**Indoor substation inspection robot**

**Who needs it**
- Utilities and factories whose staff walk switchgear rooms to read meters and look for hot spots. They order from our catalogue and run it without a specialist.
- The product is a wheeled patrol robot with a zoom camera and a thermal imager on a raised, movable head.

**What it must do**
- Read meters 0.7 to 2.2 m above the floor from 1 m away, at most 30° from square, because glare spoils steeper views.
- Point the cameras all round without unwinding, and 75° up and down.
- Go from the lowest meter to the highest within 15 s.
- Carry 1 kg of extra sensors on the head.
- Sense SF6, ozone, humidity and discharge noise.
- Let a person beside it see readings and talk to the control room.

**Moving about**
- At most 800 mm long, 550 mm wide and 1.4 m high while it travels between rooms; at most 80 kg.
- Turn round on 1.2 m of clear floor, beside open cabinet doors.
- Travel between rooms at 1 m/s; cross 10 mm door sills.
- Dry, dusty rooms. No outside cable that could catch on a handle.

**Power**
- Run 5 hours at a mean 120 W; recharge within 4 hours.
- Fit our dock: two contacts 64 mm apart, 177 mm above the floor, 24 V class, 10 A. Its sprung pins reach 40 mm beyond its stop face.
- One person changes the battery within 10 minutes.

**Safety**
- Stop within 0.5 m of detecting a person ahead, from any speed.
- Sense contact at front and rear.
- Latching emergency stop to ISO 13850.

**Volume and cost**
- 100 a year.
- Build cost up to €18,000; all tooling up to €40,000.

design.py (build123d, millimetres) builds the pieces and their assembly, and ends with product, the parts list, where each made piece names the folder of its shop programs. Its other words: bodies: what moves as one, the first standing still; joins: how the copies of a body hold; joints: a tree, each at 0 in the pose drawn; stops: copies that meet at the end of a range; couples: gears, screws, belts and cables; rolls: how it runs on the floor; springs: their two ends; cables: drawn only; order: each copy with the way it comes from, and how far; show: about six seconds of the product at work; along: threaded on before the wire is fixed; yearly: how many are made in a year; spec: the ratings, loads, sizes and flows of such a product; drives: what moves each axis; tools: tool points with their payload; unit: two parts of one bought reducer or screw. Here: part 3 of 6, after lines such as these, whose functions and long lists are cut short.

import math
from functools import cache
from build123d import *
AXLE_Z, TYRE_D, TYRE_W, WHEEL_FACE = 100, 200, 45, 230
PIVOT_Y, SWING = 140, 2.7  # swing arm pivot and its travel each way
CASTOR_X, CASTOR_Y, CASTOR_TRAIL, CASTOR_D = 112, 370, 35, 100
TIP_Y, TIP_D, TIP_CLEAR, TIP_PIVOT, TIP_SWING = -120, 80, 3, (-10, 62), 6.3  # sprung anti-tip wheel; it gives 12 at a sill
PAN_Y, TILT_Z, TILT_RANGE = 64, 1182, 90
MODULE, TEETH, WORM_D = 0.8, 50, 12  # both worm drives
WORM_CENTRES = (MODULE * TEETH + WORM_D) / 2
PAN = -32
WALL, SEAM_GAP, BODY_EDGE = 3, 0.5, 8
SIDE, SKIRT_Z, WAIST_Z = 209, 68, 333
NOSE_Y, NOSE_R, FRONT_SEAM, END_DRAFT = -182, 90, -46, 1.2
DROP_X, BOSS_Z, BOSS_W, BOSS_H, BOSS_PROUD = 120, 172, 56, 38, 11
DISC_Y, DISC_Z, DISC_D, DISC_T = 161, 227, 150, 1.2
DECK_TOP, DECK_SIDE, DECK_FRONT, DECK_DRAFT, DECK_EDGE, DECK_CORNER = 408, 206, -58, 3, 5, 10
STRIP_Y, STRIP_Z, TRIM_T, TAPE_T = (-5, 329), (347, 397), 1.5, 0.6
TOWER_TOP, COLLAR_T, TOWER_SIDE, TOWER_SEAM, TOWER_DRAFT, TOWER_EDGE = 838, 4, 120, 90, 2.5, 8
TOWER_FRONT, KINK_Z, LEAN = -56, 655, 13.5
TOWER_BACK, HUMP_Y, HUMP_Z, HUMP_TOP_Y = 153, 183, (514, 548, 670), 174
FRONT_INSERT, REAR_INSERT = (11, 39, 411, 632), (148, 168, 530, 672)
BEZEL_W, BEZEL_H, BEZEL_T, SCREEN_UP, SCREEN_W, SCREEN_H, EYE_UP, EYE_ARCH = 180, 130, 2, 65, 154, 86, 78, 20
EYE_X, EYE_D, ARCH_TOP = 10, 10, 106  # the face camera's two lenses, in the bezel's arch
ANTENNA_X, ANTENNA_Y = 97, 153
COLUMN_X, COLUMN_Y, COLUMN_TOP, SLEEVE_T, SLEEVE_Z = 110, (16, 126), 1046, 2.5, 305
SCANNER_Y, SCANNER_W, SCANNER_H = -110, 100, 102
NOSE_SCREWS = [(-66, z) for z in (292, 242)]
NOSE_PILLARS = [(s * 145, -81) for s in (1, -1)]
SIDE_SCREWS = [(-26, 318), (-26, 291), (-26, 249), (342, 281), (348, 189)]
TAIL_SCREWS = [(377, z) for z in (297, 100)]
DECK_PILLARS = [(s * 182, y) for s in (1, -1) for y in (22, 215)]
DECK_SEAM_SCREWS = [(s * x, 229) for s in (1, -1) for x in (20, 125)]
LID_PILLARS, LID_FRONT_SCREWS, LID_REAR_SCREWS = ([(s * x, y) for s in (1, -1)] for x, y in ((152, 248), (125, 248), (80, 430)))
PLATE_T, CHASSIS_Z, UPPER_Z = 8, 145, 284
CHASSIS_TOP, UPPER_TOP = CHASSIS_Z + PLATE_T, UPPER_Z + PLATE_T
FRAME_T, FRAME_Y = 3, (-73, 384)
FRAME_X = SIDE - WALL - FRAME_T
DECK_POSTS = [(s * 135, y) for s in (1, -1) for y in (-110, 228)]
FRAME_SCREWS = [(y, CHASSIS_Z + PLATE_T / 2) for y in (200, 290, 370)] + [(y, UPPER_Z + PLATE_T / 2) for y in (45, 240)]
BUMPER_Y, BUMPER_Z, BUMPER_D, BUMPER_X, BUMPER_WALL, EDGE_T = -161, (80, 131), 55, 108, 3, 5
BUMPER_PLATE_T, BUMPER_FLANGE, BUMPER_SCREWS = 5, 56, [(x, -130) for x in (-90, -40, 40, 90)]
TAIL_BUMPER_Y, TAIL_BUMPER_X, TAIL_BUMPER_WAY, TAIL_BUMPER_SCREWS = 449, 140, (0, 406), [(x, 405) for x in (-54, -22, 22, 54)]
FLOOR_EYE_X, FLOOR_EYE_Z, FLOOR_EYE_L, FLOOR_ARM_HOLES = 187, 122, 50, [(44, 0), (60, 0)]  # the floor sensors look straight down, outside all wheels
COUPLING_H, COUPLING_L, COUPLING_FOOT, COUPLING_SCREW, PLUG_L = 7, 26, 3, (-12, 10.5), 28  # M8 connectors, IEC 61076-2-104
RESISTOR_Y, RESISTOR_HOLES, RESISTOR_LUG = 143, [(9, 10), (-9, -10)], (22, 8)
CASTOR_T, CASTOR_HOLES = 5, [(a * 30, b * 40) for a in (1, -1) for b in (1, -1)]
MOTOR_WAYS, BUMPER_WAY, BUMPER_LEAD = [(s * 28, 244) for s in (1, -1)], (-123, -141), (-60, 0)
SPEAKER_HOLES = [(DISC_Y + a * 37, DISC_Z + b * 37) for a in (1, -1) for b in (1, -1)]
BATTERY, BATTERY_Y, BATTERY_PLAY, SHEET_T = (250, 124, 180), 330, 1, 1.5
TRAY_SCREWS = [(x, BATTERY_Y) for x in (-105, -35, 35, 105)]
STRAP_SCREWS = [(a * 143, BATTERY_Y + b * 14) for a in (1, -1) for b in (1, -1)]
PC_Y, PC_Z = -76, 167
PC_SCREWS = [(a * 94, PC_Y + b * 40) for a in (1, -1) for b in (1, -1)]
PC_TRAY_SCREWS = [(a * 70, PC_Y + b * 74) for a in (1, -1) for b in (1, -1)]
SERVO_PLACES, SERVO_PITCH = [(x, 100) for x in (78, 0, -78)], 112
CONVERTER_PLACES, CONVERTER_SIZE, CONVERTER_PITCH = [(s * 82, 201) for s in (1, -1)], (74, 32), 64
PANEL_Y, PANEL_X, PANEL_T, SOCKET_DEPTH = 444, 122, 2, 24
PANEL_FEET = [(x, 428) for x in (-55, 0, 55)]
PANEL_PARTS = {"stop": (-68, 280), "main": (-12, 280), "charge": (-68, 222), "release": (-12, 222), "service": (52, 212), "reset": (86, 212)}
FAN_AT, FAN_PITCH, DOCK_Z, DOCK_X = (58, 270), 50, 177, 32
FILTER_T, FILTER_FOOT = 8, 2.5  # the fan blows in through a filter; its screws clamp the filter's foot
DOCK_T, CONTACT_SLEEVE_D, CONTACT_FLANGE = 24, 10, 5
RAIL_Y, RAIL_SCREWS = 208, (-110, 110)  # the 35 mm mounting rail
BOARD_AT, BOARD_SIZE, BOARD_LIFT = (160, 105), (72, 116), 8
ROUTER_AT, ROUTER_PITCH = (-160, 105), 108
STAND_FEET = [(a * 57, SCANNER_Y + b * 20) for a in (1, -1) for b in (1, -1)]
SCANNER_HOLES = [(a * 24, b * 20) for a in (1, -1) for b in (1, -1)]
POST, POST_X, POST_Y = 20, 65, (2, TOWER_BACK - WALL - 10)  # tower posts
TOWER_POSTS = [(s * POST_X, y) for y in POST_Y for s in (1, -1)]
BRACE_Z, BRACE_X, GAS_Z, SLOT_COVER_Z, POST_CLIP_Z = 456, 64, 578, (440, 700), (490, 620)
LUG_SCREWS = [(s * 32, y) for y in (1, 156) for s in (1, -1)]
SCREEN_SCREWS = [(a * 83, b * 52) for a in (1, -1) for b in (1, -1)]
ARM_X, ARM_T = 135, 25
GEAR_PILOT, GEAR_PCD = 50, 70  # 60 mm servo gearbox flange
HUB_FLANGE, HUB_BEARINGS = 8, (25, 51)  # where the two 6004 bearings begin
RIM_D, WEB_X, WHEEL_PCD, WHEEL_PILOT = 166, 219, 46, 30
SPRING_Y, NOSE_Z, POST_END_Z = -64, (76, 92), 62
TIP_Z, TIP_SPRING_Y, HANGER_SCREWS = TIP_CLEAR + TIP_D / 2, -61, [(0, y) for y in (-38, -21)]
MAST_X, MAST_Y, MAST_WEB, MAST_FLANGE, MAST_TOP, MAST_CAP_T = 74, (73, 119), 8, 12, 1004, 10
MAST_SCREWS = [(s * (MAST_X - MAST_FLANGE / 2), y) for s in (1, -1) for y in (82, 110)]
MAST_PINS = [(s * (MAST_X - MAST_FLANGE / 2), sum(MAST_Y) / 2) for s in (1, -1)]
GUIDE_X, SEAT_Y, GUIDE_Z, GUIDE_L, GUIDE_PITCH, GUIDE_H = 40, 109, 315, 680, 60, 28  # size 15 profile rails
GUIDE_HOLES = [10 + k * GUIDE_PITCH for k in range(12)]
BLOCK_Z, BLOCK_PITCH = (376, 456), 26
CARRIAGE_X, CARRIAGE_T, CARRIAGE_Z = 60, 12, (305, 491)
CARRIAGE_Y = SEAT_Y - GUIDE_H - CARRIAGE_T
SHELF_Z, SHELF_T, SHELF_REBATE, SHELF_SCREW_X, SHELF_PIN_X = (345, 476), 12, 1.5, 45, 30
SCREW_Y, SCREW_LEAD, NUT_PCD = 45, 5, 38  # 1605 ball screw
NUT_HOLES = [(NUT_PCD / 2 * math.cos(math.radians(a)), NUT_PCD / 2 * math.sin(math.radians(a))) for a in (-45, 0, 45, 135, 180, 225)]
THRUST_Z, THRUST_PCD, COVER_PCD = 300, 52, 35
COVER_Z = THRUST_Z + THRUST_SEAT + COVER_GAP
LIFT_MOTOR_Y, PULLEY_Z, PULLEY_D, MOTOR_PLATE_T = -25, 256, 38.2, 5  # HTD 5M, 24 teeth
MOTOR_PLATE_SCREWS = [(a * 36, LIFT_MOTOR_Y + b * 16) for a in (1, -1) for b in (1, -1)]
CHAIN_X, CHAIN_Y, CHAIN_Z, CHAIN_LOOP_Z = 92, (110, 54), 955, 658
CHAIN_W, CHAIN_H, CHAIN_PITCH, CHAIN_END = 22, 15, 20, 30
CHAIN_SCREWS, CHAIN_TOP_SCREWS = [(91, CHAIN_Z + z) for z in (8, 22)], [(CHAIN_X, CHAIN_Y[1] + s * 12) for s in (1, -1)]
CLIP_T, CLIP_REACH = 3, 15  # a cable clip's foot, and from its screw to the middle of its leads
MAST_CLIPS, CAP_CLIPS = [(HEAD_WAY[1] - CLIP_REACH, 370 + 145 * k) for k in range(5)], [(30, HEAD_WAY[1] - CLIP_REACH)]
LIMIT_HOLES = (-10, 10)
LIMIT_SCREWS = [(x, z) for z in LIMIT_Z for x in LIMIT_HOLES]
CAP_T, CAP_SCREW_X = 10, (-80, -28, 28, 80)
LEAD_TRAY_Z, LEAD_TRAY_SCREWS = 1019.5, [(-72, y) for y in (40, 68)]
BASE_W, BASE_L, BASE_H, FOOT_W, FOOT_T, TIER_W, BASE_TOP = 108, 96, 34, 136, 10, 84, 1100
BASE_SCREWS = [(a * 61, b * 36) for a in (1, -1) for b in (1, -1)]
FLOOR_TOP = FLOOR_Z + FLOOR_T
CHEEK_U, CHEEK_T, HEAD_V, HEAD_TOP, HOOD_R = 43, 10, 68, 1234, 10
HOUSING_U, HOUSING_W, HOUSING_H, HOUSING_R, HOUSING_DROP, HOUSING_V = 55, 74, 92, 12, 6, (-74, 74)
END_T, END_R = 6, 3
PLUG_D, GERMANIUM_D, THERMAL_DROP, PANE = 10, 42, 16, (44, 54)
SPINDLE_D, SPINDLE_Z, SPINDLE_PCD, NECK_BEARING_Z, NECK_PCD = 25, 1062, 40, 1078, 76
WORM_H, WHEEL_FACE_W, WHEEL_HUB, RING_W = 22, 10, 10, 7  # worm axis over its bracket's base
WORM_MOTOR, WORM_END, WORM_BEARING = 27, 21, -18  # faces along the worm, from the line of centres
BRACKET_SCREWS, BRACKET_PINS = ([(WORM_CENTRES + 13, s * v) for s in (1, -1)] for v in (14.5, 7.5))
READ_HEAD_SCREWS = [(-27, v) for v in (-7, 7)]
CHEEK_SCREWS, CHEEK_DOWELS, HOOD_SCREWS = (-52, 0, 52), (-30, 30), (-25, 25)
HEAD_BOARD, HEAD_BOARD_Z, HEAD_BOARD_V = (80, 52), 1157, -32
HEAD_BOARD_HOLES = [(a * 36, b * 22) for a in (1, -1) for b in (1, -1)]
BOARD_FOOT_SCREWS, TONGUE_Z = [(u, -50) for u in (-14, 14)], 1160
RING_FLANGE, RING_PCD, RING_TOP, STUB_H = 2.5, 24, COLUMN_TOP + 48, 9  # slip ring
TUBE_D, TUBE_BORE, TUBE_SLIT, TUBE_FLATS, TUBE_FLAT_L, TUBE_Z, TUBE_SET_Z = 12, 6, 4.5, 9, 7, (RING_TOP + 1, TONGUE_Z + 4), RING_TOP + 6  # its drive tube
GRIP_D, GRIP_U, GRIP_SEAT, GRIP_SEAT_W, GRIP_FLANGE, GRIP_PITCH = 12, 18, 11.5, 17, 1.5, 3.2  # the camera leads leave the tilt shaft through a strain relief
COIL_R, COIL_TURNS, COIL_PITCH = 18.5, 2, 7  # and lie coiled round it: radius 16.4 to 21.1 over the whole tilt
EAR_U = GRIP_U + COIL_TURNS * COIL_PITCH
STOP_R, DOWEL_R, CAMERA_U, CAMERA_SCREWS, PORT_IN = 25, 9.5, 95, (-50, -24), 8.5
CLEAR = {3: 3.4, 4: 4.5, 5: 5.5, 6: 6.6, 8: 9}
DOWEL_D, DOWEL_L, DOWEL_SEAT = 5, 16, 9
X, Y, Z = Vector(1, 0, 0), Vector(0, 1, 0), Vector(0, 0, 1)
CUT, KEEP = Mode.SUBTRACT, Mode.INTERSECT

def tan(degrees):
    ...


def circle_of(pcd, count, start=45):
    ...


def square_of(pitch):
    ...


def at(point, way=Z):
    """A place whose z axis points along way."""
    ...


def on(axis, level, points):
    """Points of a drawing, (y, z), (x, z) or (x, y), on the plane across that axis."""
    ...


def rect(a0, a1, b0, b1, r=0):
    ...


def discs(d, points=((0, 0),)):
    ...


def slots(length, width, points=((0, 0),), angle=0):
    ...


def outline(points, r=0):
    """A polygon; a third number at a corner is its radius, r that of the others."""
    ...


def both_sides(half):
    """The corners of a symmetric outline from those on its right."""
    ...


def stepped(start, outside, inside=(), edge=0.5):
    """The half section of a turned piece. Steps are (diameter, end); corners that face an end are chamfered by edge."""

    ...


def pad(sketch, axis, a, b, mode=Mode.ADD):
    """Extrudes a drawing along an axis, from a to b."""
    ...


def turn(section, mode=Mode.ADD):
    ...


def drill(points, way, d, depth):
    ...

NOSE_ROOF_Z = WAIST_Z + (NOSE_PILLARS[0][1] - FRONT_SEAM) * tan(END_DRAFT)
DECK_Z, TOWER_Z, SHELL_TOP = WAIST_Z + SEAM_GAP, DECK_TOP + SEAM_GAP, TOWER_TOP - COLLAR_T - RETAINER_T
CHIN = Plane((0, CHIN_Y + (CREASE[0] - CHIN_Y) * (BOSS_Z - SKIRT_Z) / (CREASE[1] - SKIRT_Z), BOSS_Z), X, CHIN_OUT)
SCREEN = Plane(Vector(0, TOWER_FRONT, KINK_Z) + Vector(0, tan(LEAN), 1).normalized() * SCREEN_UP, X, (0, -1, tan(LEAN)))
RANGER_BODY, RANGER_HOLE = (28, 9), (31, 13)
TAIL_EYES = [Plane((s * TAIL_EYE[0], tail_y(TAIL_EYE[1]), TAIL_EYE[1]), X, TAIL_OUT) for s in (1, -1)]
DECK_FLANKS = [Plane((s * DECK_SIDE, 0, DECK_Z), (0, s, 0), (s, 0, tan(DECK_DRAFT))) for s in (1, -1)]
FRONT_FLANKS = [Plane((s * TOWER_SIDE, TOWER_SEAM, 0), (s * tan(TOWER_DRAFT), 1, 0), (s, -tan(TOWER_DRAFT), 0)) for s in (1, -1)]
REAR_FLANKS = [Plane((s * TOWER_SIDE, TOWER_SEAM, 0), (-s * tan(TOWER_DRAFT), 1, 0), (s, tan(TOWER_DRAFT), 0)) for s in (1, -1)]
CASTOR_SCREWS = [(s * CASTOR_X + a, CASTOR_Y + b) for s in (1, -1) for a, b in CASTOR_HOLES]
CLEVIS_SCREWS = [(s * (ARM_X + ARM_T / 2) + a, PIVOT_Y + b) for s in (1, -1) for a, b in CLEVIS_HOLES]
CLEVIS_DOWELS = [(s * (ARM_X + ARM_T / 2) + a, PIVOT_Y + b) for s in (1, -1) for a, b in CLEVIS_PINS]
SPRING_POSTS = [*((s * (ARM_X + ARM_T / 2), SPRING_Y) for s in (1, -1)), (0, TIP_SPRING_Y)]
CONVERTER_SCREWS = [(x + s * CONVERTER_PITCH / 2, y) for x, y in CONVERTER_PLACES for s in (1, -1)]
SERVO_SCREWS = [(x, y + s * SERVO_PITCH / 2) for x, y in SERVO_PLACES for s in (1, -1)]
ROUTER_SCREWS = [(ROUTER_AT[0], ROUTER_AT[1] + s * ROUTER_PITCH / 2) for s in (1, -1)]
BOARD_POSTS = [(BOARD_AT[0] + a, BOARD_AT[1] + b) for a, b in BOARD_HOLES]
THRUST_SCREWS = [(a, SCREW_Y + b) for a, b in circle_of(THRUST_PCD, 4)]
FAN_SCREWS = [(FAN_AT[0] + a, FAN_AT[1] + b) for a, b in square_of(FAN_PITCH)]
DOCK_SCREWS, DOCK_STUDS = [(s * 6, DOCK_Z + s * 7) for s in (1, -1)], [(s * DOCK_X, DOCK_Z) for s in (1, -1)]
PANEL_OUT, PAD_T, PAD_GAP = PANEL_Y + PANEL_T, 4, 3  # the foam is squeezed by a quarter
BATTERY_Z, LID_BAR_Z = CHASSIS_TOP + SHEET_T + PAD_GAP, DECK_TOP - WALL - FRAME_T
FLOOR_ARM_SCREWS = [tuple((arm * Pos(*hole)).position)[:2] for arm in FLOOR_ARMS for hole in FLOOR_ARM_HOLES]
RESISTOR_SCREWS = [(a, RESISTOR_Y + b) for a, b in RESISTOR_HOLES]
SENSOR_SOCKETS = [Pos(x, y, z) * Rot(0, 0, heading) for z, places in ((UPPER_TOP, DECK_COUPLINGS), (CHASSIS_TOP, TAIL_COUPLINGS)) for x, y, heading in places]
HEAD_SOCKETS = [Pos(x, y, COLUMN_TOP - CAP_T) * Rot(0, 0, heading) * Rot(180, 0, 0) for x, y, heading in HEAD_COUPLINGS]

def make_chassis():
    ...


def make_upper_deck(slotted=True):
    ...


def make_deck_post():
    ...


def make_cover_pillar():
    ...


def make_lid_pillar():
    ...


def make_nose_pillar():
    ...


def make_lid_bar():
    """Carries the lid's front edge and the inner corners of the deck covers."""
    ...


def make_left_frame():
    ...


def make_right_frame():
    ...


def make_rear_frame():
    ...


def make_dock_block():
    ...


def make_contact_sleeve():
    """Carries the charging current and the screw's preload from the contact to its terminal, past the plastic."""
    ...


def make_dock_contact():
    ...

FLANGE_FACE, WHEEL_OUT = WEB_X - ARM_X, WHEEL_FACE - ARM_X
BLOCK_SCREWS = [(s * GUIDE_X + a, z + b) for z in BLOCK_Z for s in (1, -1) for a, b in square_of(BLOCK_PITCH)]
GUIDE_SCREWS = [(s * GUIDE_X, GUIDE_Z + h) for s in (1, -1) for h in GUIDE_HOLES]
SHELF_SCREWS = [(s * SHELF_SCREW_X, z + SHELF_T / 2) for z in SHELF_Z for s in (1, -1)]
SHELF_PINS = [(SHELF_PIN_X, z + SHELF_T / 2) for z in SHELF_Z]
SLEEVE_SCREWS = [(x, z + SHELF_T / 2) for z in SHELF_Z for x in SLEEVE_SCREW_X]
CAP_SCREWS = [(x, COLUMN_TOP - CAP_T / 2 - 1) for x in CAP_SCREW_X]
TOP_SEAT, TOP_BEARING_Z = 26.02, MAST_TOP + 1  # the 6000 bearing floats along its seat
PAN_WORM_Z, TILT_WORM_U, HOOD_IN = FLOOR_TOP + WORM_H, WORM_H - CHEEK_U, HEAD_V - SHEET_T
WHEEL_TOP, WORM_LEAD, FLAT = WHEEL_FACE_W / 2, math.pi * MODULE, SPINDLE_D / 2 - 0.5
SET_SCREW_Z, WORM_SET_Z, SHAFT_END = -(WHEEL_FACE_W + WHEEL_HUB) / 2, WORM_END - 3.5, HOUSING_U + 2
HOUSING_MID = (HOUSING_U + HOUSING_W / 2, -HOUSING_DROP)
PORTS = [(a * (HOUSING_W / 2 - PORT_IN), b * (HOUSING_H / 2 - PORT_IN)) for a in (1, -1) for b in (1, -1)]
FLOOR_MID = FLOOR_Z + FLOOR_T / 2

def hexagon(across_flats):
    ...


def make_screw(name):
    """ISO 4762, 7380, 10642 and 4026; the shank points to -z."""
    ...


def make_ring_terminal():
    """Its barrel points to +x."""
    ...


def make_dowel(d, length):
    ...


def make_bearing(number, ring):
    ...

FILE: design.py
@cache
def make_lead_socket():
    """Moulded on its lead, with a foot. The mouth lies over the origin and looks along x."""
    x, y = COUPLING_SCREW
    with BuildPart() as part:
        pad(discs(10, [(0, COUPLING_H)]), "x", -COUPLING_L, 0)
        pad(rect(-6.5, 6.5, 0, COUPLING_H + 6.5, 2) + rect(0, y + 3.5, 0, COUPLING_FOOT), "x", x - 6, x + 6)
        drill([(0, 0, COUPLING_H)], -X, 8, 8)
        drill([(x, y, 0)], Z, CLEAR[3], COUPLING_FOOT)
    return part.part


@cache
def make_lead_plug():
    with BuildPart() as part:
        turn(stepped(-6, [(8, 0), (10, 8), (9, PLUG_L - 4), (6, PLUG_L)]))
    return part.part


SMA_D, SMA_PITCH, SMA_L, ANTENNA_STUD, ANTENNA_PLUG_L = 6.35, 25.4 / 36, 5, 12, 18  # SMA, 1/4-36


@cache
def make_antenna_plug():
    with BuildPart() as part:
        pad(hexagon(8), "z", -8, 0)
        pad(discs(5), "z", -ANTENNA_PLUG_L, -8)
        drill([(0, 0, 0)], -Z, SMA_D, SMA_L + 1.5)
    return part.part


@cache
def make_foam_tape(length):
    with BuildPart() as part:
        pad(rect(-8, 8, -length / 2, length / 2), "z", 0, TAPE_T)
    return part.part


@cache
def make_plug():
    with BuildPart() as part:
        turn(stepped(-4, [(PLUG_D, 0), (PLUG_D + 2, 1.2)]))
    return part.part


# ================================================================ bought units unless said
GEAR_MOTOR_Z, GEAR_PLUG_Y = -55, 196


@cache
def make_gearmotor():
    """Right-angle planetary gearbox; behind it servo motor, brake and encoder."""
    z = GEAR_MOTOR_Z
    with BuildPart() as part:
        pad(rect(-30, 30, -30, 30, 4), "z", -86, 0)
        pad(discs(GEAR_PILOT - 0.04), "z", 0, 3)
        pad(discs(58, [(0, z)]), "y", 30, 76)
        for half, y0, y1 in ((23, 76, 88), (20, 88, 160), (19, 160, 162), (20, 162, 186)):
            pad(rect(-half, half, z - half, z + half, 4), "y", y0, y1)
        pad(discs(38, [(0, z)]), "y", 186, 206)
        pad(rect(-9, 9, GEAR_PLUG_Y - 8, GEAR_PLUG_Y + 8, 2), "z", z - 28, z)
        drill([(0, 0, 3)], -Z, 25.1, 45)
        drill(on("z", 0, circle_of(GEAR_PCD, 4)), -Z, 5, 10)
    return part.part


@cache
def make_gearmotor_output():
    with BuildPart() as part:
        turn(stepped(-42, [(25, 3)], [(15, 3)]))
        pad(rect(-2.5, 2.5, 0, 9.8), "z", -42, 3, CUT)
    return part.part


def castor_plate():
    pad(rect(-40, 40, -50, 50, 8), "z", -CASTOR_T, 0)
    drill(on("z", 0, CASTOR_HOLES), -Z, CLEAR[6], CASTOR_T)


def castor_legs(top, y, z):
    for s in (1, -1):
        pad(outline([(-26, top), (28, top), (y + 14, z - 14, 12), (y - 14, z - 14, 10)]), "x", s * 18, s * 21)
    pad(discs(12, [(y, z)]), "x", -24, 24)


@cache
def make_castor_plate():
    with BuildPart() as part:
        castor_plate()
        turn(stepped(-28, [(24, -24), (14, -15), (64, -CASTOR_T)], edge=0))
    return part.part


@cache
def make_castor_fork():
    with BuildPart() as part:
        turn(stepped(-24, [(66, -15)], [(14.1, -15)], 0))
        castor_legs(-20, CASTOR_TRAIL, CASTOR_D / 2 - CHASSIS_Z)
    return part.part


@cache
def make_castor_wheel(d, width, hub):
    r, side = d / 2, hub / 2 - 0.1
    with BuildPart() as part:
        half = [(6.05, side), (14, side), (18, 8), (r - 14, 8), (r - 11, width / 2), (r, width / 2, 6)]
        turn(outline(half + [(p[0], -p[1], *p[2:]) for p in half[::-1]]))
    return part.part


def guide_section(play=0):
    """Size 15 profile rail, standing on y = 0 and pointing to -y."""
    return outline(both_sides([(7.5 + play, 0), (7.5 + play, -5), (5.5 + play, -7), (5.5 + play, -10), (7.5 + play, -12), (7.5 + play, -15 - play)]))


@cache
def make_guide_rail():
    with BuildPart() as part:
        pad(guide_section(), "z", 0, GUIDE_L)
        drill([(0, -15, z) for z in GUIDE_HOLES], Y, CLEAR[4], 15)
        drill([(0, -15, z) for z in GUIDE_HOLES], Y, 7.5, 5.3)
    return part.part


@cache
def make_guide_block():
    with BuildPart() as part:
        pad(rect(-17, 17, -GUIDE_H, -4.3), "z", -20, 20)
        pad(rect(-16.5, 16.5, 0.5 - GUIDE_H, -4.3), "z", -30.5, 30.5)
        pad(guide_section(0.03), "z", -31, 31, CUT)
        drill(on("y", -GUIDE_H, square_of(BLOCK_PITCH)), Y, 4, 6)
    return part.part


PULLEY_SET_Z = 16


@cache
def make_ball_screw():
    nut = UPPER_Z - 7
    with BuildPart() as part:
        turn(stepped(PULLEY_Z, [(10, nut - 1), (12, THRUST_Z + 16), (16, TOP_BEARING_Z), (10, TOP_BEARING_Z + 8)]))
        pad(rect(4.5, 6, -4, 4), "z", PULLEY_Z, nut - 1, CUT)
    return part.part


@cache
def make_ball_nut():
    with BuildPart() as part:
        turn(stepped(-10, [(48, 0), (27.97, 32)], [(16.1, 32)]))
        pad(rect(-30, 30, -20, 20), "z", -10, 32, KEEP)
        drill(on("z", 0, NUT_HOLES), -Z, CLEAR[5], 10)
    return part.part


@cache
def make_lift_motor():
    with BuildPart() as part:
        for half, z0, z1 in ((20, 0, 64), (19, 64, 66), (20, 66, 90)):
            pad(rect(-half, half, -half, half, 2), "z", z0, z1)
        pad(discs(38), "z", 90, 108)
        pad(rect(0, 28, -8, 8, 2), "z", 91, 105)
        pad(discs(30), "z", -2.5, 0)
        drill([(0, 0, -2.5)], Z, 8.1, 30)
        drill(on("z", 0, circle_of(46, 4)), Z, 4, 9)
    return part.part


@cache
def make_motor_shaft(d, length, inside):
    """A motor's shaft with its flat; the motor's face is z = 0."""
    with BuildPart() as part:
        turn(stepped(-length, [(d, inside)], edge=0.3))
        pad(rect(d / 2 - 0.5, d, -d, d), "z", -length, -4, CUT)
    return part.part


@cache
def make_pulley(bore):
    with BuildPart() as part:
        turn(stepped(0, [(44, 1), (PULLEY_D, 11), (44, 12), (28, 20)], [(bore, 20)], 0))
        drill([(0, 0, PULLEY_SET_Z)], X, 4, 14)
    return part.part


@cache
def make_belt():
    span = SCREW_Y - LIFT_MOTOR_Y
    with BuildPart() as part:
        pad(slots(span + PULLEY_D + 5, PULLEY_D + 5, angle=90), "z", 0, 9)
        pad(slots(span + PULLEY_D, PULLEY_D, angle=90), "z", 0, 9, CUT)
    return part.part


@cache
def make_limit_switch():
    with BuildPart() as part:
        pad(rect(-16, 16, -9, 9, 2), "y", -27, 0)
        for width, floor in ((CLEAR[3], 0), (6, -19)):  # slots, to set where it trips
            pad(slots(width + 4, width, [(x, 0) for x in LIMIT_HOLES], 90), "y", -27, floor, CUT)
    return part.part


def chain_links(y, top, count):
    """An end bracket and the links under it that never enter the bend; of the others only the leads are drawn"""
    plan = lambda less: rect(CHAIN_X - CHAIN_W / 2 + less, CHAIN_X + CHAIN_W / 2 - less, y - CHAIN_H / 2 + less, y + CHAIN_H / 2 - less, 1)
    pad(plan(0) - plan(2.5), "z", top - CHAIN_END - count * CHAIN_PITCH, top)
    for z in (top - CHAIN_END - (k + 0.5) * CHAIN_PITCH for k in range(count)):
        pad(rect(CHAIN_X - 7, CHAIN_X + 7, z - 5, z + 5), "y", y - CHAIN_H / 2, y + CHAIN_H / 2, CUT)


@cache
def make_chain_foot():
    with BuildPart() as part:
        pad(rect(MAST_X, MAST_X + 4, 85, MAST_Y[1]) + rect(MAST_X, CHAIN_X - CHAIN_W / 2, CHAIN_Y[0] - 6, CHAIN_Y[0] + 6), "z", CHAIN_Z, CHAIN_Z + CHAIN_END)
        chain_links(CHAIN_Y[0], CHAIN_Z + CHAIN_END, 0)
        drill(on("x", MAST_X, CHAIN_SCREWS), X, CLEAR[4], 4)
    return part.part


@cache
def make_chain_head():
    top, y = COLUMN_TOP - CAP_T, CHAIN_Y[1]
    with BuildPart() as part:
        for s in (1, -1):
            pad(rect(CHAIN_X - 6, CHAIN_X + 6, y + s * CHAIN_H / 2, y + s * 17), "z", top - 14, top)
        chain_links(y, top, 16)
        pad(rect(y - 4, y + 4, top - CHAIN_END, top), "x", CHAIN_X - CHAIN_W / 2, CHAIN_X, CUT)  # the leads' way out
        drill(on("z", top, CHAIN_TOP_SCREWS), -Z, 4, 12)
    return part.part

@cache
def make_cable_clip():
    """About its screw; the leads run along y."""
    with BuildPart() as part:
        pad(rect(-5, CLIP_REACH, 0, CLIP_T) + rect(CLIP_REACH - 9.5, CLIP_REACH + 9.5, 0, 8), "y", -5, 5)
        pad(rect(CLIP_REACH - 8, CLIP_REACH + 8, 1.5, 6.5, 1), "y", -5, 5, CUT)
        drill([(0, 0, 0)], Z, CLEAR[4], CLIP_T)
    return part.part


@cache
def make_slot_cover():
    """Its origin lies on the post's face; y points out of the slot."""
    with BuildPart() as part:
        pad(outline(both_sides([(4, 0.8), (4, 0), (3.1, 0), (3.1, -1.8), (3.5, -1.8), (2.9, -2.8), (2.4, -2.8), (2.4, 0)])), "z", *SLOT_COVER_Z)
    return part.part


@cache
def make_stepper():
    with BuildPart() as part:
        for corner, z0, z1 in ((3, 0, 8), (6, 8, 26), (3, 26, 34)):
            pad(outline(both_sides([(21 - corner, -21), (21, corner - 21), (21, 21 - corner), (21 - corner, 21)])), "z", z0, z1)
        pad(discs(21.96), "z", -2, 0)
        pad(rect(-8, 8, -26, -20), "z", 26, 33)
        drill([(0, 0, -2)], Z, 5.1, 22)
        drill(on("z", 0, square_of(31)), Z, 3, 4.5)
    return part.part


@cache
def make_encoder_ring():
    with BuildPart() as part:
        turn(stepped(0, [(28.5, 1), (33, RING_W)], [(SPINDLE_D + 0.02, RING_W)], 0))
    return part.part


@cache
def make_read_head():
    with BuildPart() as part:
        pad(rect(-32, -17.5, -11, 11, 1), "z", 0, 4)
        pad(rect(-23, -17.5, -4, 4), "z", 4, 7)
        drill(on("z", 0, READ_HEAD_SCREWS), Z, CLEAR[3], 4)
    return part.part


DRUM_D, DRUM_Z = 11, (RING_TOP - 30, RING_TOP - 3)  # the rotor's stack of rings, shut in the capsule


@cache
def make_slip_ring():
    with BuildPart() as part:
        turn(stepped(COLUMN_TOP - RING_FLANGE, [(31, COLUMN_TOP), (15.5, RING_TOP)], edge=0))
        drill([(0, 0, RING_TOP)], -Z, TUBE_BORE, RING_TOP - DRUM_Z[1])
        pad(discs(DRUM_D + 0.2), "z", *DRUM_Z, CUT)
        drill(on("z", COLUMN_TOP, circle_of(RING_PCD, 3, 0)), -Z, CLEAR[3], RING_FLANGE)
    return part.part


@cache
def make_slip_ring_rotor():
    with BuildPart() as part:
        pad(discs(DRUM_D), "z", *DRUM_Z)
        pad(discs(TUBE_BORE - 0.2), "z", DRUM_Z[1], RING_TOP + STUB_H)
        pad(rect(-3, 3, 2.5, 3), "z", RING_TOP + 1, RING_TOP + STUB_H, CUT)
    return part.part


def camera(half, lens_d, length, foot):
    """Looks along -y from the bezel's back; foot is the depth of the housing's floor under the lens."""
    pad(discs(lens_d), "y", HOUSING_V[0] + 2, HOUSING_V[0] + 16)
    pad(rect(-half, half, -half, half, 3), "y", HOUSING_V[0] + 16, HOUSING_V[0] + length)
    pad(rect(-10, 10, -foot, 0), "y", CAMERA_SCREWS[0] - 6, CAMERA_SCREWS[1] + 6)
    drill([(0, v, -foot) for v in CAMERA_SCREWS], Z, 3, 7)


@cache
def make_thermal_camera():
    with BuildPart() as part:
        camera(20, 36, 58, HOUSING_H / 2 + HOUSING_DROP - 3 - THERMAL_DROP)
    return part.part


@cache
def make_zoom_camera():
    with BuildPart() as part:
        camera(20, 36, 96, HOUSING_H / 2 - 3)
    return part.part


@cache
def make_germanium_window():
    with BuildPart() as part:
        pad(discs(GERMANIUM_D + 5), "z", 1, 3)
    return part.part


@cache
def make_glass_window():
    with BuildPart() as part:
        pad(rect(-PANE[0] / 2 - 3, PANE[0] / 2 + 3, -PANE[1] / 2 - 3, PANE[1] / 2 + 3, 7), "z", 1, 3)
    return part.part


SCANNER_BASE, SCANNER_CAP = 36, 10


@cache
def make_scanner():
    w, top = SCANNER_W / 2, SCANNER_H
    with BuildPart() as part:
        pad(outline(both_sides([(w, -w, 22), (w, w, 4)])), "z", 0, SCANNER_BASE)
        chamfer(part.faces().sort_by(Axis.Z)[-1].edges(), 3)
        pad(outline([(w, 10), (w, top - 2), (w - 10, top - 2), (w - 26, 10)]), "x", 3 - w, w - 3)
        pad(outline(both_sides([(w - 3, -36, 40), (w - 3, w, 2)])), "z", top - SCANNER_CAP, top)
        drill(on("z", 0, SCANNER_HOLES), Z, 4, 8)
    return part.part


@cache
def make_scanner_window():
    with BuildPart() as part:
        pad(discs(60, [(0, -3)]), "z", SCANNER_BASE, SCANNER_H - SCANNER_CAP)
    return part.part


@cache
def make_scanner_lamp():
    with BuildPart() as part:
        turn(outline([(0, 0), (3.5, 0), (3.5, 5, 3), (0, 5)]))
    return part.part


@cache
def make_screen():
    with BuildPart() as part:
        pad(rect(-87, 87, -56, 56, 3), "z", -WALL - 12, -WALL)
        pad(rect(0.3 - SCREEN_W / 2, SCREEN_W / 2 - 0.3, 0.3 - SCREEN_H / 2, SCREEN_H / 2 - 0.3, 2), "z", -WALL, BEZEL_T - 0.3)
        drill(on("z", -WALL, SCREEN_SCREWS), -Z, 3, 7)
    return part.part


@cache
def make_face_camera():
    eyes = [(s * EYE_X, 0) for s in (1, -1)]
    with BuildPart() as part:
        pad(rect(-20, 20, -12, 12, 2), "z", -WALL - 9, -WALL)
        pad(discs(EYE_D, eyes), "z", -WALL, BEZEL_T + 0.5)
        drill(on("z", BEZEL_T + 0.5, eyes), -Z, 6, 1.5)
    return part.part


@cache
def make_ranger():
    with BuildPart() as part:
        pad(slots(38, 18), "z", 0, 1.5)
        pad(slots(*RANGER_BODY), "z", -14, 0)
        drill([(s * 9, 0, 1.5) for s in (1, -1)], -Z, 9, 0.6)
    return part.part


@cache
def make_floor_sensor():
    """An M12 barrel; its lens looks down."""
    with BuildPart() as part:
        turn(stepped(0, [(12, FLOOR_EYE_L - 10), (10, FLOOR_EYE_L)]))
        drill([(0, 0, 0)], Z, 9, 0.5)
    return part.part


@cache
def make_antenna():
    with BuildPart() as part:
        turn(outline([(0, -ANTENNA_STUD), (6, -ANTENNA_STUD), (6, 0), (16, 0), (16, 22, 4), (0, 22)]))
        pad(discs(SMA_D), "z", -ANTENNA_STUD - SMA_L, -ANTENNA_STUD)
    return part.part


@cache
def make_panel_part(kind):
    """Parts for a 22 mm hole; the panel's face is z = 0."""
    head = {"stop": [(29, 6), (20, 16), (40, 28)], "main": [(29, 6), (24, 9)], "release": [(29, 8)], "reset": [(29, 6), (22, 9)],
            "charge": [(30, 4), (26, 12)], "service": [(30, 4), (27, 10)]}[kind]
    with BuildPart() as part:
        turn(stepped(-SOCKET_DEPTH if kind in ("charge", "service") else -40, [(21, -14), (22, 0), *head], edge=1))
        if kind in ("main", "release"):
            pad(rect(-2, 2, -11, 11, 1), "z", 6, 20)
    return part.part


@cache
def make_fan():
    with BuildPart() as part:
        pad(rect(-30, 30, -30, 30, 4), "z", 0, 20)
        drill([(0, 0, 0)], Z, 57, 20)
        pad(discs(26), "z", 2, 18)
        with PolarLocations(20.5, 7):
            with Locations(Location((0, 0, 10), (35, 0, 0))):
                Box(17, 12, 1)
        drill(on("z", 0, square_of(FAN_PITCH)), Z, CLEAR[4], 20)
    return part.part


@cache
def make_fan_filter():
    """A mat in a frame; the cover that snaps over the screws is not drawn."""
    with BuildPart() as part:
        pad(rect(-32, 32, -32, 32, 4), "z", 0, FILTER_T)
        pad(slots(42, 4.5, [(0, 7 * k) for k in range(-2, 3)]), "z", FILTER_T - 2, FILTER_T, CUT)
        drill(on("z", 0, square_of(FAN_PITCH)), Z, CLEAR[4], FILTER_T)
        drill(on("z", FILTER_T, square_of(FAN_PITCH)), -Z, 9, FILTER_T - FILTER_FOOT)
    return part.part


@cache
def make_fan_guard():
    with BuildPart() as part:
        with BuildSketch():
            RectangleRounded(60, 60, 4)
            for d in (56, 42, 28):
                add(discs(d) - discs(d - 10) - rect(-30, 30, -1, 1) - rect(-1, 1, -30, 30), mode=CUT)
        extrude(amount=1.5)
        drill(on("z", 0, square_of(FAN_PITCH)), Z, CLEAR[4], 1.5)
    return part.part


@cache
def make_speaker():
    with BuildPart() as part:
        pad(rect(-44, 44, -44, 44, 7), "z", 0, 6)
        turn(outline([(0, 6), (39, 6), (24, 26), (30, 26), (30, 42), (0, 42)]))
        turn(outline([(0, 0), (36, 0), (12, 16), (0, 12)]), CUT)
        drill(on("z", 0, [(y - DISC_Y, z - DISC_Z) for y, z in SPEAKER_HOLES]), Z, CLEAR[4], 6)
    return part.part


@cache
def make_battery():
    w, l, h = BATTERY
    with BuildPart() as part:
        pad(rect(-w / 2, w / 2, -l / 2, l / 2, 6), "z", 0, h)
        pad(rect(70, 106, -56, -32, 2), "z", h, h + 16)  # keyed power socket
        pad(rect(-106, -80, -56, -36, 2), "z", h, h + 12)  # socket for charging, data and the on-off input
        for s in (1, -1):  # webbing handles, on each side of the strap
            pad(rect(-58, 58, h - 20, h + 32, 14) - rect(-56, 56, h - 18, h + 30, 12), "y", s * 30, s * 55)
    return part.part


@cache
def make_computer():
    with BuildPart() as part:
        pad(rect(-100, 100, -50, 50, 3), "z", 0, 2)
        pad(rect(-86, 86, -60, 60, 3), "z", 0, 54)
        with GridLocations(12, 1, 13, 1):
            with Locations((0, 0, 54)):
                Box(7, 120, 20, mode=CUT)
        for x in (-60, -30, 0, 30, 60):
            pad(rect(x - 9, x + 9, 14, 28), "y", 60, 66)  # sockets
        drill([(x, y - PC_Y, 0) for x, y in PC_SCREWS], Z, CLEAR[4], 2)
    return part.part


def flanged_box(w, l, h, pitch):
    pad(rect(-w / 2, w / 2, -pitch / 2 - 6, pitch / 2 + 6, 2), "z", 0, 2)
    pad(rect(-w / 2, w / 2, -l / 2, l / 2, 2), "z", 0, h)
    drill([(0, s * pitch / 2, 0) for s in (1, -1)], Z, CLEAR[4], 2)
    for y in (-30, 0, 30):
        pad(rect(-18, 18, y - 6, y + 6), "z", h, h + 8)  # plug-in terminals


@cache
def make_servo_drive():
    with BuildPart() as part:
        flanged_box(70, 100, 32, SERVO_PITCH)
    return part.part


@cache
def make_router():
    with BuildPart() as part:
        flanged_box(66, 94, 30, ROUTER_PITCH)
    return part.part


@cache
def make_converter():
    """Potted in a finned case that sheds its heat into the chassis."""
    half, height = CONVERTER_SIZE[0] / 2, CONVERTER_SIZE[1]
    with BuildPart() as part:
        pad(rect(-half, half, -12, 12, 4), "z", 0, 2)
        pad(rect(-27, 27, -half, half, 3), "z", 0, height)
        with Locations((0, 0, height)), GridLocations(8, 1, 6, 1):
            Box(5, 44, 14, mode=CUT)
        drill([(s * CONVERTER_PITCH / 2, 0, 0) for s in (1, -1)], Z, CLEAR[4], 2)
    return part.part


@cache
def make_mounting_rail():
    """EN 60715, 35 x 7.5."""
    with BuildPart() as part:
        pad(outline(both_sides([(13.5, 0), (13.5, 6.5), (17.5, 6.5), (17.5, 7.5), (12.5, 7.5), (12.5, 1)])), "x", -124, 124)
        drill([(x, 0, 0) for x in RAIL_SCREWS], Z, CLEAR[4], 1)
    return part.part


@cache
def make_rail_module(width, height, length=85):
    with BuildPart() as part:
        pad(outline(both_sides([(length / 2, 3), (length / 2, height - 18), (23, height - 18), (23, height)])), "x", -width / 2, width / 2)
        pad(outline(both_sides([(18.5, 3), (16.9, 6), (16.9, 6.5), (17.5, 6.5), (17.5, 7.5)])), "x", -width / 2, width / 2, CUT)
    return part.part


@cache
def make_resistor():
    """Wire-wound, in an aluminium case; a lug at each end."""
    x, z = RESISTOR_LUG
    with BuildPart() as part:
        pad(outline(both_sides([(13.5, 0), (13.5, 2), (6.5, 2), (6.5, 14, 3)])), "x", -13.5, 13.5)
        pad(rect(-2, 2, z - 2, z), "x", -x - 2, x + 2)
        drill(on("z", 0, RESISTOR_HOLES), Z, CLEAR[3], 2)
    return part.part


@cache
def make_gas_seal():
    """Made of foam, glued round the gas module; the wall round the vents squeezes it by 1."""
    with BuildPart() as part:
        pad(rect(-56, 56, -24, 24, 5) - rect(-46, 46, -14, 14, 3), "z", 14, HUMP_Y - TOWER_BACK + 1)
    return part.part


@cache
def make_gas_module():
    with BuildPart() as part:
        pad(rect(-POST_X - 9, POST_X + 9, -14, 14, 3), "z", 0, 3)
        pad(rect(-46, 46, -14, 14, 3), "z", 3, 20)
        pad(discs(16, [(x, 0) for x in (-26, 0, 26)]), "z", 20, 25)
        drill([(s * POST_X, 0, 0) for s in (1, -1)], Z, CLEAR[4], 3)
    return part.part


@cache
def make_strip(length, width, height):
    """Light bars and the bumpers' switch strips."""
    with BuildPart() as part:
        pad(rect(-length / 2, length / 2, -width / 2, width / 2, 1), "z", 0, height)
    return part.part


# ================================================================ places
def on_flank(plane, size):
    """The middle of a trim panel (front, back, bottom, top) on a flank of the tower, upright."""
    along, up = (size[0] + size[1]) / 2 - TOWER_SEAM, (size[2] + size[3]) / 2
    return plane.location * Pos(plane.x_dir.Y * along, plane.y_dir.Z * up, 0) * Rot(0, 0, 0 if plane.y_dir.Z > 0 else 180)


SIDES = (1, -1)  # left, right
ARM_MID = ARM_X + ARM_T / 2
DRIVES = [Pos(s * ARM_X, 0, AXLE_Z) * Rot(0, s * 90, 0) for s in SIDES]
CASTORS = [Pos(s * CASTOR_X, CASTOR_Y, CHASSIS_Z) for s in SIDES]
CASTOR_AXLES = [(s * CASTOR_X, CASTOR_Y + CASTOR_TRAIL, CASTOR_D / 2) for s in SIDES]
TIP_AXLE, TIP_HINGE = Vector(0, TIP_Y, TIP_Z), Vector(0, *TIP_PIVOT)
PIVOTS = [*((Vector(s * ARM_MID, PIVOT_Y, AXLE_Z), s * X) for s in SIDES), (TIP_HINGE, X), (TIP_AXLE, X)]  # each pin's middle, and the side of its head
BUMPER = Pos(0, BUMPER_Y, sum(BUMPER_Z) / 2)
TAIL_BUMPER = Pos(0, TAIL_BUMPER_Y, sum(BUMPER_Z) / 2) * Rot(0, 0, 180)
EDGE = Pos(0, -BUMPER_WALL, 0) * Rot(90, 0, 0)  # a switch strip in its bumper
BUMPER_GROMMETS = [*(place * at((x, BUMPER_PLATE_T, 0), Y) for place, x in ((BUMPER, BUMPER_LEAD[0]), (TAIL_BUMPER, 0))), at((*TAIL_BUMPER_WAY, CHASSIS_Z - BUMPER_PLATE_T), -Z)]
MOUTH = at((0, 0, COUPLING_H), X)  # a plug in its socket
SCREW, LIFT_MOTOR = Pos(0, SCREW_Y, 0), Pos(0, LIFT_MOTOR_Y, UPPER_Z)
PAN_BASE = Pos(0, PAN_Y, 0)
HEAD = PAN_BASE * Rot(0, 0, PAN)
TILT_SHAFT = HEAD * Location(Plane((0, 0, TILT_Z), Z, X))
WORM_DRIVES = [HEAD * Pos(0, 0, PAN_WORM_Z), TILT_SHAFT * Pos(0, 0, TILT_WORM_U)]  # pan, tilt
WORM_WHEELS = [PAN_BASE * Pos(0, 0, PAN_WORM_Z), WORM_DRIVES[1]]
WORMS = [place * Pos(WORM_CENTRES, 0, 0) * Rot(-90, 0, 0) for place in WORM_DRIVES]
WORM_ROTORS = [WORMS[0] * Rot(0, 0, PAN * TEETH), WORMS[1]]  # the pan worm has turned with the head
CHEEKS = [HEAD * Location(Plane((s * CHEEK_U, 0, TILT_Z), s * Y, s * X)) for s in SIDES]
HOUSINGS = [HEAD * Pos(0, 0, TILT_Z) * Rot(0, angle, 0) for angle in (0, 180)]  # thermal, visible
BEZELS = [place * Pos(HOUSING_MID[0], HOUSING_V[0], HOUSING_MID[1]) * Rot(90, 0, 0) for place in HOUSINGS]
CAPS = [place * Pos(HOUSING_MID[0], HOUSING_V[1], HOUSING_MID[1]) * Rot(-90, 0, 0) for place in HOUSINGS]
HEAD_BOARD_AT = HEAD * Pos(0, HEAD_BOARD_V + SHEET_T - BOARD_LIFT, HEAD_BOARD_Z) * Rot(90, 0, 0)
LEAD_GRIPS = [HEAD * Pos(GRIP_U, 0, TILT_Z + GRIP_SEAT), HEAD * Pos(EAR_U, HEAD_BOARD_V, TILT_Z + COIL_R) * Rot(90, 0, 0)]
DOCK = Location(Plane((0, PANEL_OUT, DOCK_Z), X, Y))
SCANNER = Pos(0, SCANNER_Y, DECK_Z)
STRIPS = [Location(p) * Pos(s * sum(STRIP_Y) / 2, sum(STRIP_Z) / 2 - DECK_Z, 0) for s, p in zip(SIDES, DECK_FLANKS)]
FRONT_INSERTS = [on_flank(p, FRONT_INSERT) for p in FRONT_FLANKS]
REAR_INSERTS = [on_flank(p, REAR_INSERT) * Pos(0, 0, TAPE_T + TRIM_T / 2) * Rot(0, 0 if s > 0 else 180, 0) for s, p in zip(SIDES, REAR_FLANKS)]
RANGERS = [CHIN.location * Pos(0, 0, BOSS_PROUD), *(p.location for p in TAIL_EYES)]
ANTENNAS = [(s * ANTENNA_X, ANTENNA_Y) for s in SIDES]
PANEL = {kind: at((x, PANEL_OUT, z), Y) for kind, (x, z) in PANEL_PARTS.items()}
T_NUTS = [Location(Plane((s * (POST_X + POST / 2), POST_Y[0], BRACE_Z), Y, s * X)) for s in SIDES]
T_NUTS += [Location(Plane((s * POST_X, TOWER_BACK - WALL, z), X, Y)) for z in (BRACE_Z, GAS_Z) for s in SIDES]
T_NUTS += [Location(Plane((-POST_X, POST_Y[0] - POST / 2, z), X, -Y)) for z in POST_CLIP_Z]
CLIPS = [*(Location(Plane(p, Y, -X)) for p in on("x", -MAST_X, MAST_CLIPS)), *(Location(Plane(p, Y, Z)) for p in on("z", MAST_TOP + MAST_CAP_T, CAP_CLIPS)), *T_NUTS[6:]]
SLOT_COVERS = [Pos(s * POST_X + k * POST / 2, POST_Y[1], 0) * Rot(0, 0, -90 * k) for k in SIDES for s in SIDES]
MODULES = {  # width, height over the deck and, if not 85, length
    "Branch breaker": (18, 72), "Terminal block": (24, 60), "Breaker": (18, 72), "Contactor": (36, 76), "Safety relay": (45, 88, 110), "Charge guard": (18, 60),
    "Speed monitor": (22.5, 88, 110), "Precharge relay": (18, 76),
}
MODULE_X = {
    "Branch breaker": [112], "Terminal block": [90], "Breaker": [68], "Contactor": [40, 3], "Precharge relay": [-26], "Speed monitor": [-47], "Safety relay": [-81.5], "Charge guard": [-114],
}
TERMINALS = [Location(Plane((x, PANEL_OUT - CONTACT_FLANGE, z), -X, -Y)) for x, z in DOCK_STUDS]
DOWELS = {  # about their middles; z points into the clevis, mast or shelf
    "Clevis dowel": [at(p, -Z) for p in on("z", CHASSIS_Z, CLEVIS_DOWELS)],
    "Mast dowel": [at(p, way) for z, way in ((UPPER_TOP, Z), (MAST_TOP, -Z)) for p in on("z", z, MAST_PINS)],
    "Shelf dowel": [at(p, -Y) for p in on("y", CARRIAGE_Y + SHELF_REBATE, SHELF_PINS)],
}


def seats(axis, level, points, way, frames=(Location(),)):
    """Places for fasteners on a plane; way points out of the work."""
    return [frame * at(p, way) for frame in frames for p in on(axis, level, points)]


def flanks(x, points, way=1):
    return [place for s in SIDES for place in seats("x", s * x, points, way * s * X)]


# Screws without a stop nut have a locking patch, and the bearing locknuts are set with thread locker; all are drawn plain
SCREWS = {  # name: size, places
    "Castor screw": ("ISO4762 M6x12", seats("z", CHASSIS_Z - CASTOR_T, CASTOR_SCREWS, -Z)),
    "Clevis screw": ("ISO4762 M6x20", seats("z", CHASSIS_TOP, CLEVIS_SCREWS, Z)),
    "Hanger screw": ("ISO4762 M6x20", seats("z", CHASSIS_TOP, HANGER_SCREWS, Z)),
    "Spring post screw": ("ISO4762 M6x20", seats("z", CHASSIS_TOP, SPRING_POSTS, Z)),
    "Droop screw": ("ISO7380 M6x12", seats("z", POST_END_Z - 2, SPRING_POSTS, -Z)),
    "Hub screw": ("ISO4762 M5x40", seats("z", ARM_T + HUB_FLANGE, circle_of(GEAR_PCD, 4), Z, DRIVES)),
    "Wheel screw": ("ISO10642 M6x16", seats("z", FLANGE_FACE + 8, circle_of(WHEEL_PCD, 6, 0), Z, DRIVES)),
    "Bumper screw": ("ISO4762 M6x12", seats("z", CHASSIS_Z - BUMPER_PLATE_T, BUMPER_SCREWS + TAIL_BUMPER_SCREWS, -Z)),
    "Floor arm screw": ("ISO4762 M4x10", seats("z", CHASSIS_Z - FRAME_T, FLOOR_ARM_SCREWS, -Z)),
    "Socket screw": ("ISO4762 M3x10", seats("z", COUPLING_FOOT, [COUPLING_SCREW], Z, SENSOR_SOCKETS)),
    "Resistor screw": ("ISO4762 M3x8", seats("z", UPPER_TOP + 2, RESISTOR_SCREWS, Z)),
    "Tray screw": ("ISO7380 M4x8", seats("z", CHASSIS_TOP + SHEET_T, TRAY_SCREWS + PC_TRAY_SCREWS, Z)),
    "Strap screw": ("ISO4762 M5x8", seats("z", CHASSIS_TOP + SHEET_T, STRAP_SCREWS, Z)),
    "Computer screw": ("ISO4762 M4x8", seats("z", PC_Z + 2, PC_SCREWS, Z)),
    "Servo screw": ("ISO4762 M4x10", seats("z", CHASSIS_TOP + 2, SERVO_SCREWS, Z)),
    "Converter screw": ("ISO4762 M4x10", seats("z", CHASSIS_TOP + 2, CONVERTER_SCREWS, Z)),
    "Panel screw": ("ISO4762 M4x16", seats("z", CHASSIS_Z, PANEL_FEET, -Z)),
    "Fan screw": ("ISO7380 M4x35", seats("y", PANEL_OUT + FILTER_FOOT, FAN_SCREWS, Y)),
    "Dock screw": ("ISO7380 M4x12", seats("y", PANEL_Y, DOCK_SCREWS, -Y)),
    "Contact screw": ("ISO10642 M4x40", seats("y", PANEL_OUT + 28, DOCK_STUDS, Y)),
    "Post foot screw": ("ISO4762 M6x20", seats("z", CHASSIS_Z, DECK_POSTS, -Z)),
    "Post head screw": ("ISO4762 M6x20", seats("z", UPPER_TOP, DECK_POSTS, Z)),
    "Frame screw": ("ISO10642 M4x12", flanks(FRAME_X + FRAME_T, FRAME_SCREWS)),
    "Speaker screw": ("ISO10642 M4x16", flanks(FRAME_X + FRAME_T, SPEAKER_HOLES)),
    "Cover screw": ("ISO7380 M4x10", flanks(SIDE, SIDE_SCREWS) + flanks(SIDE + 0.19, NOSE_SCREWS + TAIL_SCREWS)),
    "Mast screw": ("ISO4762 M6x25", seats("z", UPPER_Z, MAST_SCREWS, -Z)),
    "Mast cap screw": ("ISO4762 M6x20", seats("z", MAST_TOP + MAST_CAP_T, MAST_SCREWS, Z)),
    "Rail screw": ("ISO4762 M4x16", seats("y", SEAT_Y - 9.7, GUIDE_SCREWS, -Y)),
    "Block screw": ("ISO4762 M4x16", seats("y", CARRIAGE_Y, BLOCK_SCREWS, -Y)),
    "Shelf screw": ("ISO10642 M6x20", seats("y", CARRIAGE_Y + CARRIAGE_T, SHELF_SCREWS, Y)),
    "Ball nut screw": ("ISO4762 M5x20", seats("z", SHELF_Z[0] - 10, NUT_HOLES, -Z, [SCREW])),
    "Thrust screw": ("ISO4762 M5x16", seats("z", UPPER_Z, THRUST_SCREWS, -Z)),
    "Thrust cover screw": ("ISO7380 M3x10", seats("z", COVER_Z + 4, circle_of(COVER_PCD, 4, 0), Z, [SCREW])),
    "Motor screw": ("ISO4762 M4x12", seats("z", -MOTOR_PLATE_T, circle_of(46, 4), -Z, [LIFT_MOTOR])),
    "Motor plate screw": ("ISO4762 M4x12", seats("z", UPPER_Z - MOTOR_PLATE_T, MOTOR_PLATE_SCREWS, -Z)),
    "Pulley set screw": ("ISO4026 M4x8", [at((d / 2 + 7.5, y, PULLEY_Z + PULLEY_SET_Z), X) for d, y in ((10, SCREW_Y), (8, LIFT_MOTOR_Y))]),
    "Limit screw": ("ISO4762 M3x25", seats("y", MAST_Y[1] - MAST_WEB - 19, LIMIT_SCREWS, -Y)),
    "Chain foot screw": ("ISO4762 M4x12", seats("x", MAST_X + 4, CHAIN_SCREWS, X)),
    "Chain head screw": ("ISO10642 M4x20", seats("z", COLUMN_TOP, CHAIN_TOP_SCREWS, Z)),
    "Head socket screw": ("ISO4762 M3x10", seats("z", COUPLING_FOOT, [COUPLING_SCREW], Z, HEAD_SOCKETS)),
    "Lead tray screw": ("ISO7380 M3x6", seats("z", COLUMN_TOP - CAP_T - SHEET_T, LEAD_TRAY_SCREWS, -Z)),
    "Sleeve screw": ("ISO10642 M3x8", seats("y", COLUMN_Y[0], SLEEVE_SCREWS, -Y)),
    "Column cap screw": ("ISO10642 M3x8", seats("y", COLUMN_Y[0], CAP_SCREWS, -Y) + seats("y", COLUMN_Y[1], CAP_SCREWS, Y)),
    "Tower post screw": ("ISO4762 M5x20", seats("z", UPPER_Z, TOWER_POSTS, -Z)),
    "Collar screw": ("ISO10642 M5x16", seats("z", TOWER_TOP, TOWER_POSTS, Z)),
    "Lug screw": ("ISO10642 M4x12", seats("z", TOWER_TOP, LUG_SCREWS, Z)),
    "Pillar screw": ("ISO4762 M4x16", seats("z", UPPER_Z, DECK_PILLARS + LID_PILLARS + NOSE_PILLARS, -Z)),
    "Nose screw": ("ISO7380 M4x10", seats("z", NOSE_ROOF_Z + 3.8 * tan(END_DRAFT), NOSE_PILLARS, Z)),
    "Lid bar screw": ("ISO10642 M4x12", seats("z", LID_BAR_Z + FRAME_T, LID_PILLARS, Z)),
    "Deck screw": ("ISO7380 M4x10", seats("z", DECK_TOP, DECK_PILLARS + DECK_SEAM_SCREWS, Z)),
    "Lid screw": ("ISO7380 M4x10", seats("z", DECK_TOP, LID_FRONT_SCREWS + LID_REAR_SCREWS, Z)),
    "Brace screw": ("ISO7380 M4x6", [place * Pos(0, 0, PANEL_T) for place in T_NUTS[:2]]),
    "Tower screw": ("ISO7380 M4x8", seats("y", TOWER_FRONT, [(s * BRACE_X, BRACE_Z) for s in SIDES], -Y) + [place * Pos(0, 0, WALL) for place in T_NUTS[2:4]]),
    "Gas module screw": ("ISO7380 M4x8", [place * Pos(0, 0, 3) for place in T_NUTS[4:6]]),
    "Clip screw": ("ISO7380 M4x8", [place * Pos(0, 0, CLIP_T) for place in CLIPS]),
    "Screen screw": ("ISO10642 M3x8", seats("z", 0, SCREEN_SCREWS, Z, [SCREEN.location])),
    "Stand screw": ("ISO4762 M4x10", seats("z", UPPER_TOP + PANEL_T, STAND_FEET, Z)),
    "Scanner screw": ("ISO4762 M4x8", seats("z", -PANEL_T, SCANNER_HOLES, -Z, [SCANNER])),
    "Mounting rail screw": ("ISO7380 M4x8", seats("z", UPPER_TOP + 1, [(x, RAIL_Y) for x in RAIL_SCREWS], Z)),
    "Router screw": ("ISO4762 M4x10", seats("z", UPPER_TOP + 2, ROUTER_SCREWS, Z)),

    "Board screw": ("ISO7380 M3x6", seats("z", UPPER_TOP + BOARD_LIFT + 1.6, BOARD_POSTS, Z)),
    "Base screw": ("ISO4762 M5x20", seats("z", COLUMN_TOP + FOOT_T, BASE_SCREWS, Z, [PAN_BASE])),
    "Spindle screw": ("ISO4762 M4x16", seats("z", SPINDLE_Z + 6, circle_of(SPINDLE_PCD, 4), Z, [PAN_BASE])),
    "Slip ring screw": ("ISO7380 M3x8", seats("z", COLUMN_TOP - RING_FLANGE, circle_of(RING_PCD, 3, 0), -Z, [PAN_BASE])),
    "Tube set screw": ("ISO4026 M3x4", seats("y", 6.5, [(0, TUBE_SET_Z)], Y, [HEAD])),
    "Floor screw": ("ISO10642 M4x16", seats("z", FLOOR_TOP, circle_of(NECK_PCD, 4), Z, [HEAD])),
    "Cheek screw": ("ISO10642 M3x16", seats("z", CHEEK_T, [(v, FLOOR_MID - TILT_Z) for v in CHEEK_SCREWS], Z, CHEEKS)),
    "Hood screw": ("ISO7380 M3x8", [HEAD * at((u, s * HEAD_V, FLOOR_MID), s * Y) for s in SIDES for u in HOOD_SCREWS]),
    "Bracket screw": ("ISO4762 M3x8", seats("z", 3.5 - WORM_H, BRACKET_SCREWS, Z, WORM_DRIVES)),
    "Read head screw": ("ISO4762 M3x8", seats("z", 4 - WORM_H, READ_HEAD_SCREWS, Z, WORM_DRIVES)),
    "Stepper screw": ("ISO4762 M3x8", seats("z", WORM_MOTOR - 5, square_of(31), -Z, WORMS)),
    "Worm set screw": ("ISO4026 M3x4", seats("x", 6, [(0, WORM_SET_Z)], X, WORM_ROTORS)),
    "Wheel set screw": ("ISO4026 M4x4", seats("x", -FLAT - 4, [(0, SET_SCREW_Z)], -X, WORM_WHEELS)),
    "Board foot screw": ("ISO7380 M3x8", seats("z", FLOOR_TOP + SHEET_T, BOARD_FOOT_SCREWS, Z, [HEAD])),
    "Head board screw": ("ISO7380 M3x6", seats("z", 1.6, HEAD_BOARD_HOLES, Z, [HEAD_BOARD_AT])),
    "End plate screw": ("ISO10642 M4x16", seats("z", END_T, PORTS, Z, [BEZELS[0], CAPS[0], BEZELS[1], CAPS[1]])),
    "Camera screw": ("ISO10642 M3x8", [place * at((CAMERA_U, v, HOUSING_MID[1] - s * HOUSING_H / 2), -s * Z) for s, place in zip(SIDES, HOUSINGS) for v in CAMERA_SCREWS]),
}
CLINCH_NUTS = {
    "Cover nut": flanks(FRAME_X, NOSE_SCREWS + SIDE_SCREWS + TAIL_SCREWS, -1),
    "Panel clinch nut": seats("z", CHASSIS_TOP + PANEL_T, PANEL_FEET, Z) + seats("z", DECK_TOP - WALL - PANEL_T, LID_REAR_SCREWS, -Z),
    "Lid bar nut": seats("z", LID_BAR_Z, LID_FRONT_SCREWS + DECK_SEAM_SCREWS, -Z),
    "Tray nut": seats("z", PC_Z - SHEET_T, PC_SCREWS, -Z),
    "Brace nut": seats("y", TOWER_FRONT + WALL + PANEL_T, [(s * BRACE_X, BRACE_Z) for s in SIDES], Y),
}
BEARING_PLACES = {
    "Wheel bearing": ("6004", [drive * Pos(0, 0, z) for drive in DRIVES for z in HUB_BEARINGS]),
    "Thrust bearing": ("7001", [SCREW * Pos(0, 0, THRUST_Z + z) for z in (0, 8)]),
    "Top bearing": ("6000", [SCREW * Pos(0, 0, TOP_BEARING_Z)]),
    "Pan bearing": ("6805", [PAN_BASE * Pos(0, 0, z) for z in (NECK_BEARING_Z, FLOOR_TOP - 7)]),
    "Tilt bearing": ("6805", CHEEKS),
    "Worm bearing": ("625", [worm * Pos(0, 0, WORM_BEARING - 5) for worm in WORMS]),
}


def screws(name):
    return [place * make_screw(SCREWS[name][0]) for place in SCREWS[name][1]]


def dowels(name):
    return [place * Pos(0, 0, -DOWEL_L / 2) * make_dowel(DOWEL_D, DOWEL_L) for place in DOWELS[name]]


def rings(name, ring):
    return [place * make_bearing(BEARING_PLACES[name][0], ring) for place in BEARING_PLACES[name][1]]


def modules(name):
    return [Pos(x, RAIL_Y, UPPER_TOP) * make_rail_module(*MODULES[name]) for x in MODULE_X[name]]


if __name__ == "__main__":
    assembly = Compound(children=[
        Pos() * make_chassis(),  # Chassis-1
        Pos() * make_upper_deck(),  # Upper deck-1
        *[Pos(x, y, CHASSIS_TOP) * make_deck_post() for x, y in DECK_POSTS],  # Deck post
        *[Pos(x, y, UPPER_TOP) * make_cover_pillar() for x, y in DECK_PILLARS],  # Cover pillar
        *[Pos(x, y, UPPER_TOP) * make_lid_pillar() for x, y in LID_PILLARS],  # Lid pillar
        *[Pos(x, y, UPPER_TOP) * make_nose_pillar() for x, y in NOSE_PILLARS],  # Nose pillar
        Pos() * make_lid_bar(),  # Lid bar-1
        Pos() * make_left_frame(),  # Left frame-1
        Pos() * make_right_frame(),  # Right frame-1
        Pos() * make_rear_frame(),  # Rear frame-1
        DOCK * make_dock_block(),  # Dock block-1
        *[DOCK * Pos(x, 0, DOCK_T) * make_dock_contact() for x, _ in DOCK_STUDS],  # Dock contact
        *[DOCK * Pos(x, 0, 0) * make_contact_sleeve() for x, _ in DOCK_STUDS],  # Contact sleeve
        *[place * make_ring_terminal() for place in TERMINALS],  # Ring terminal
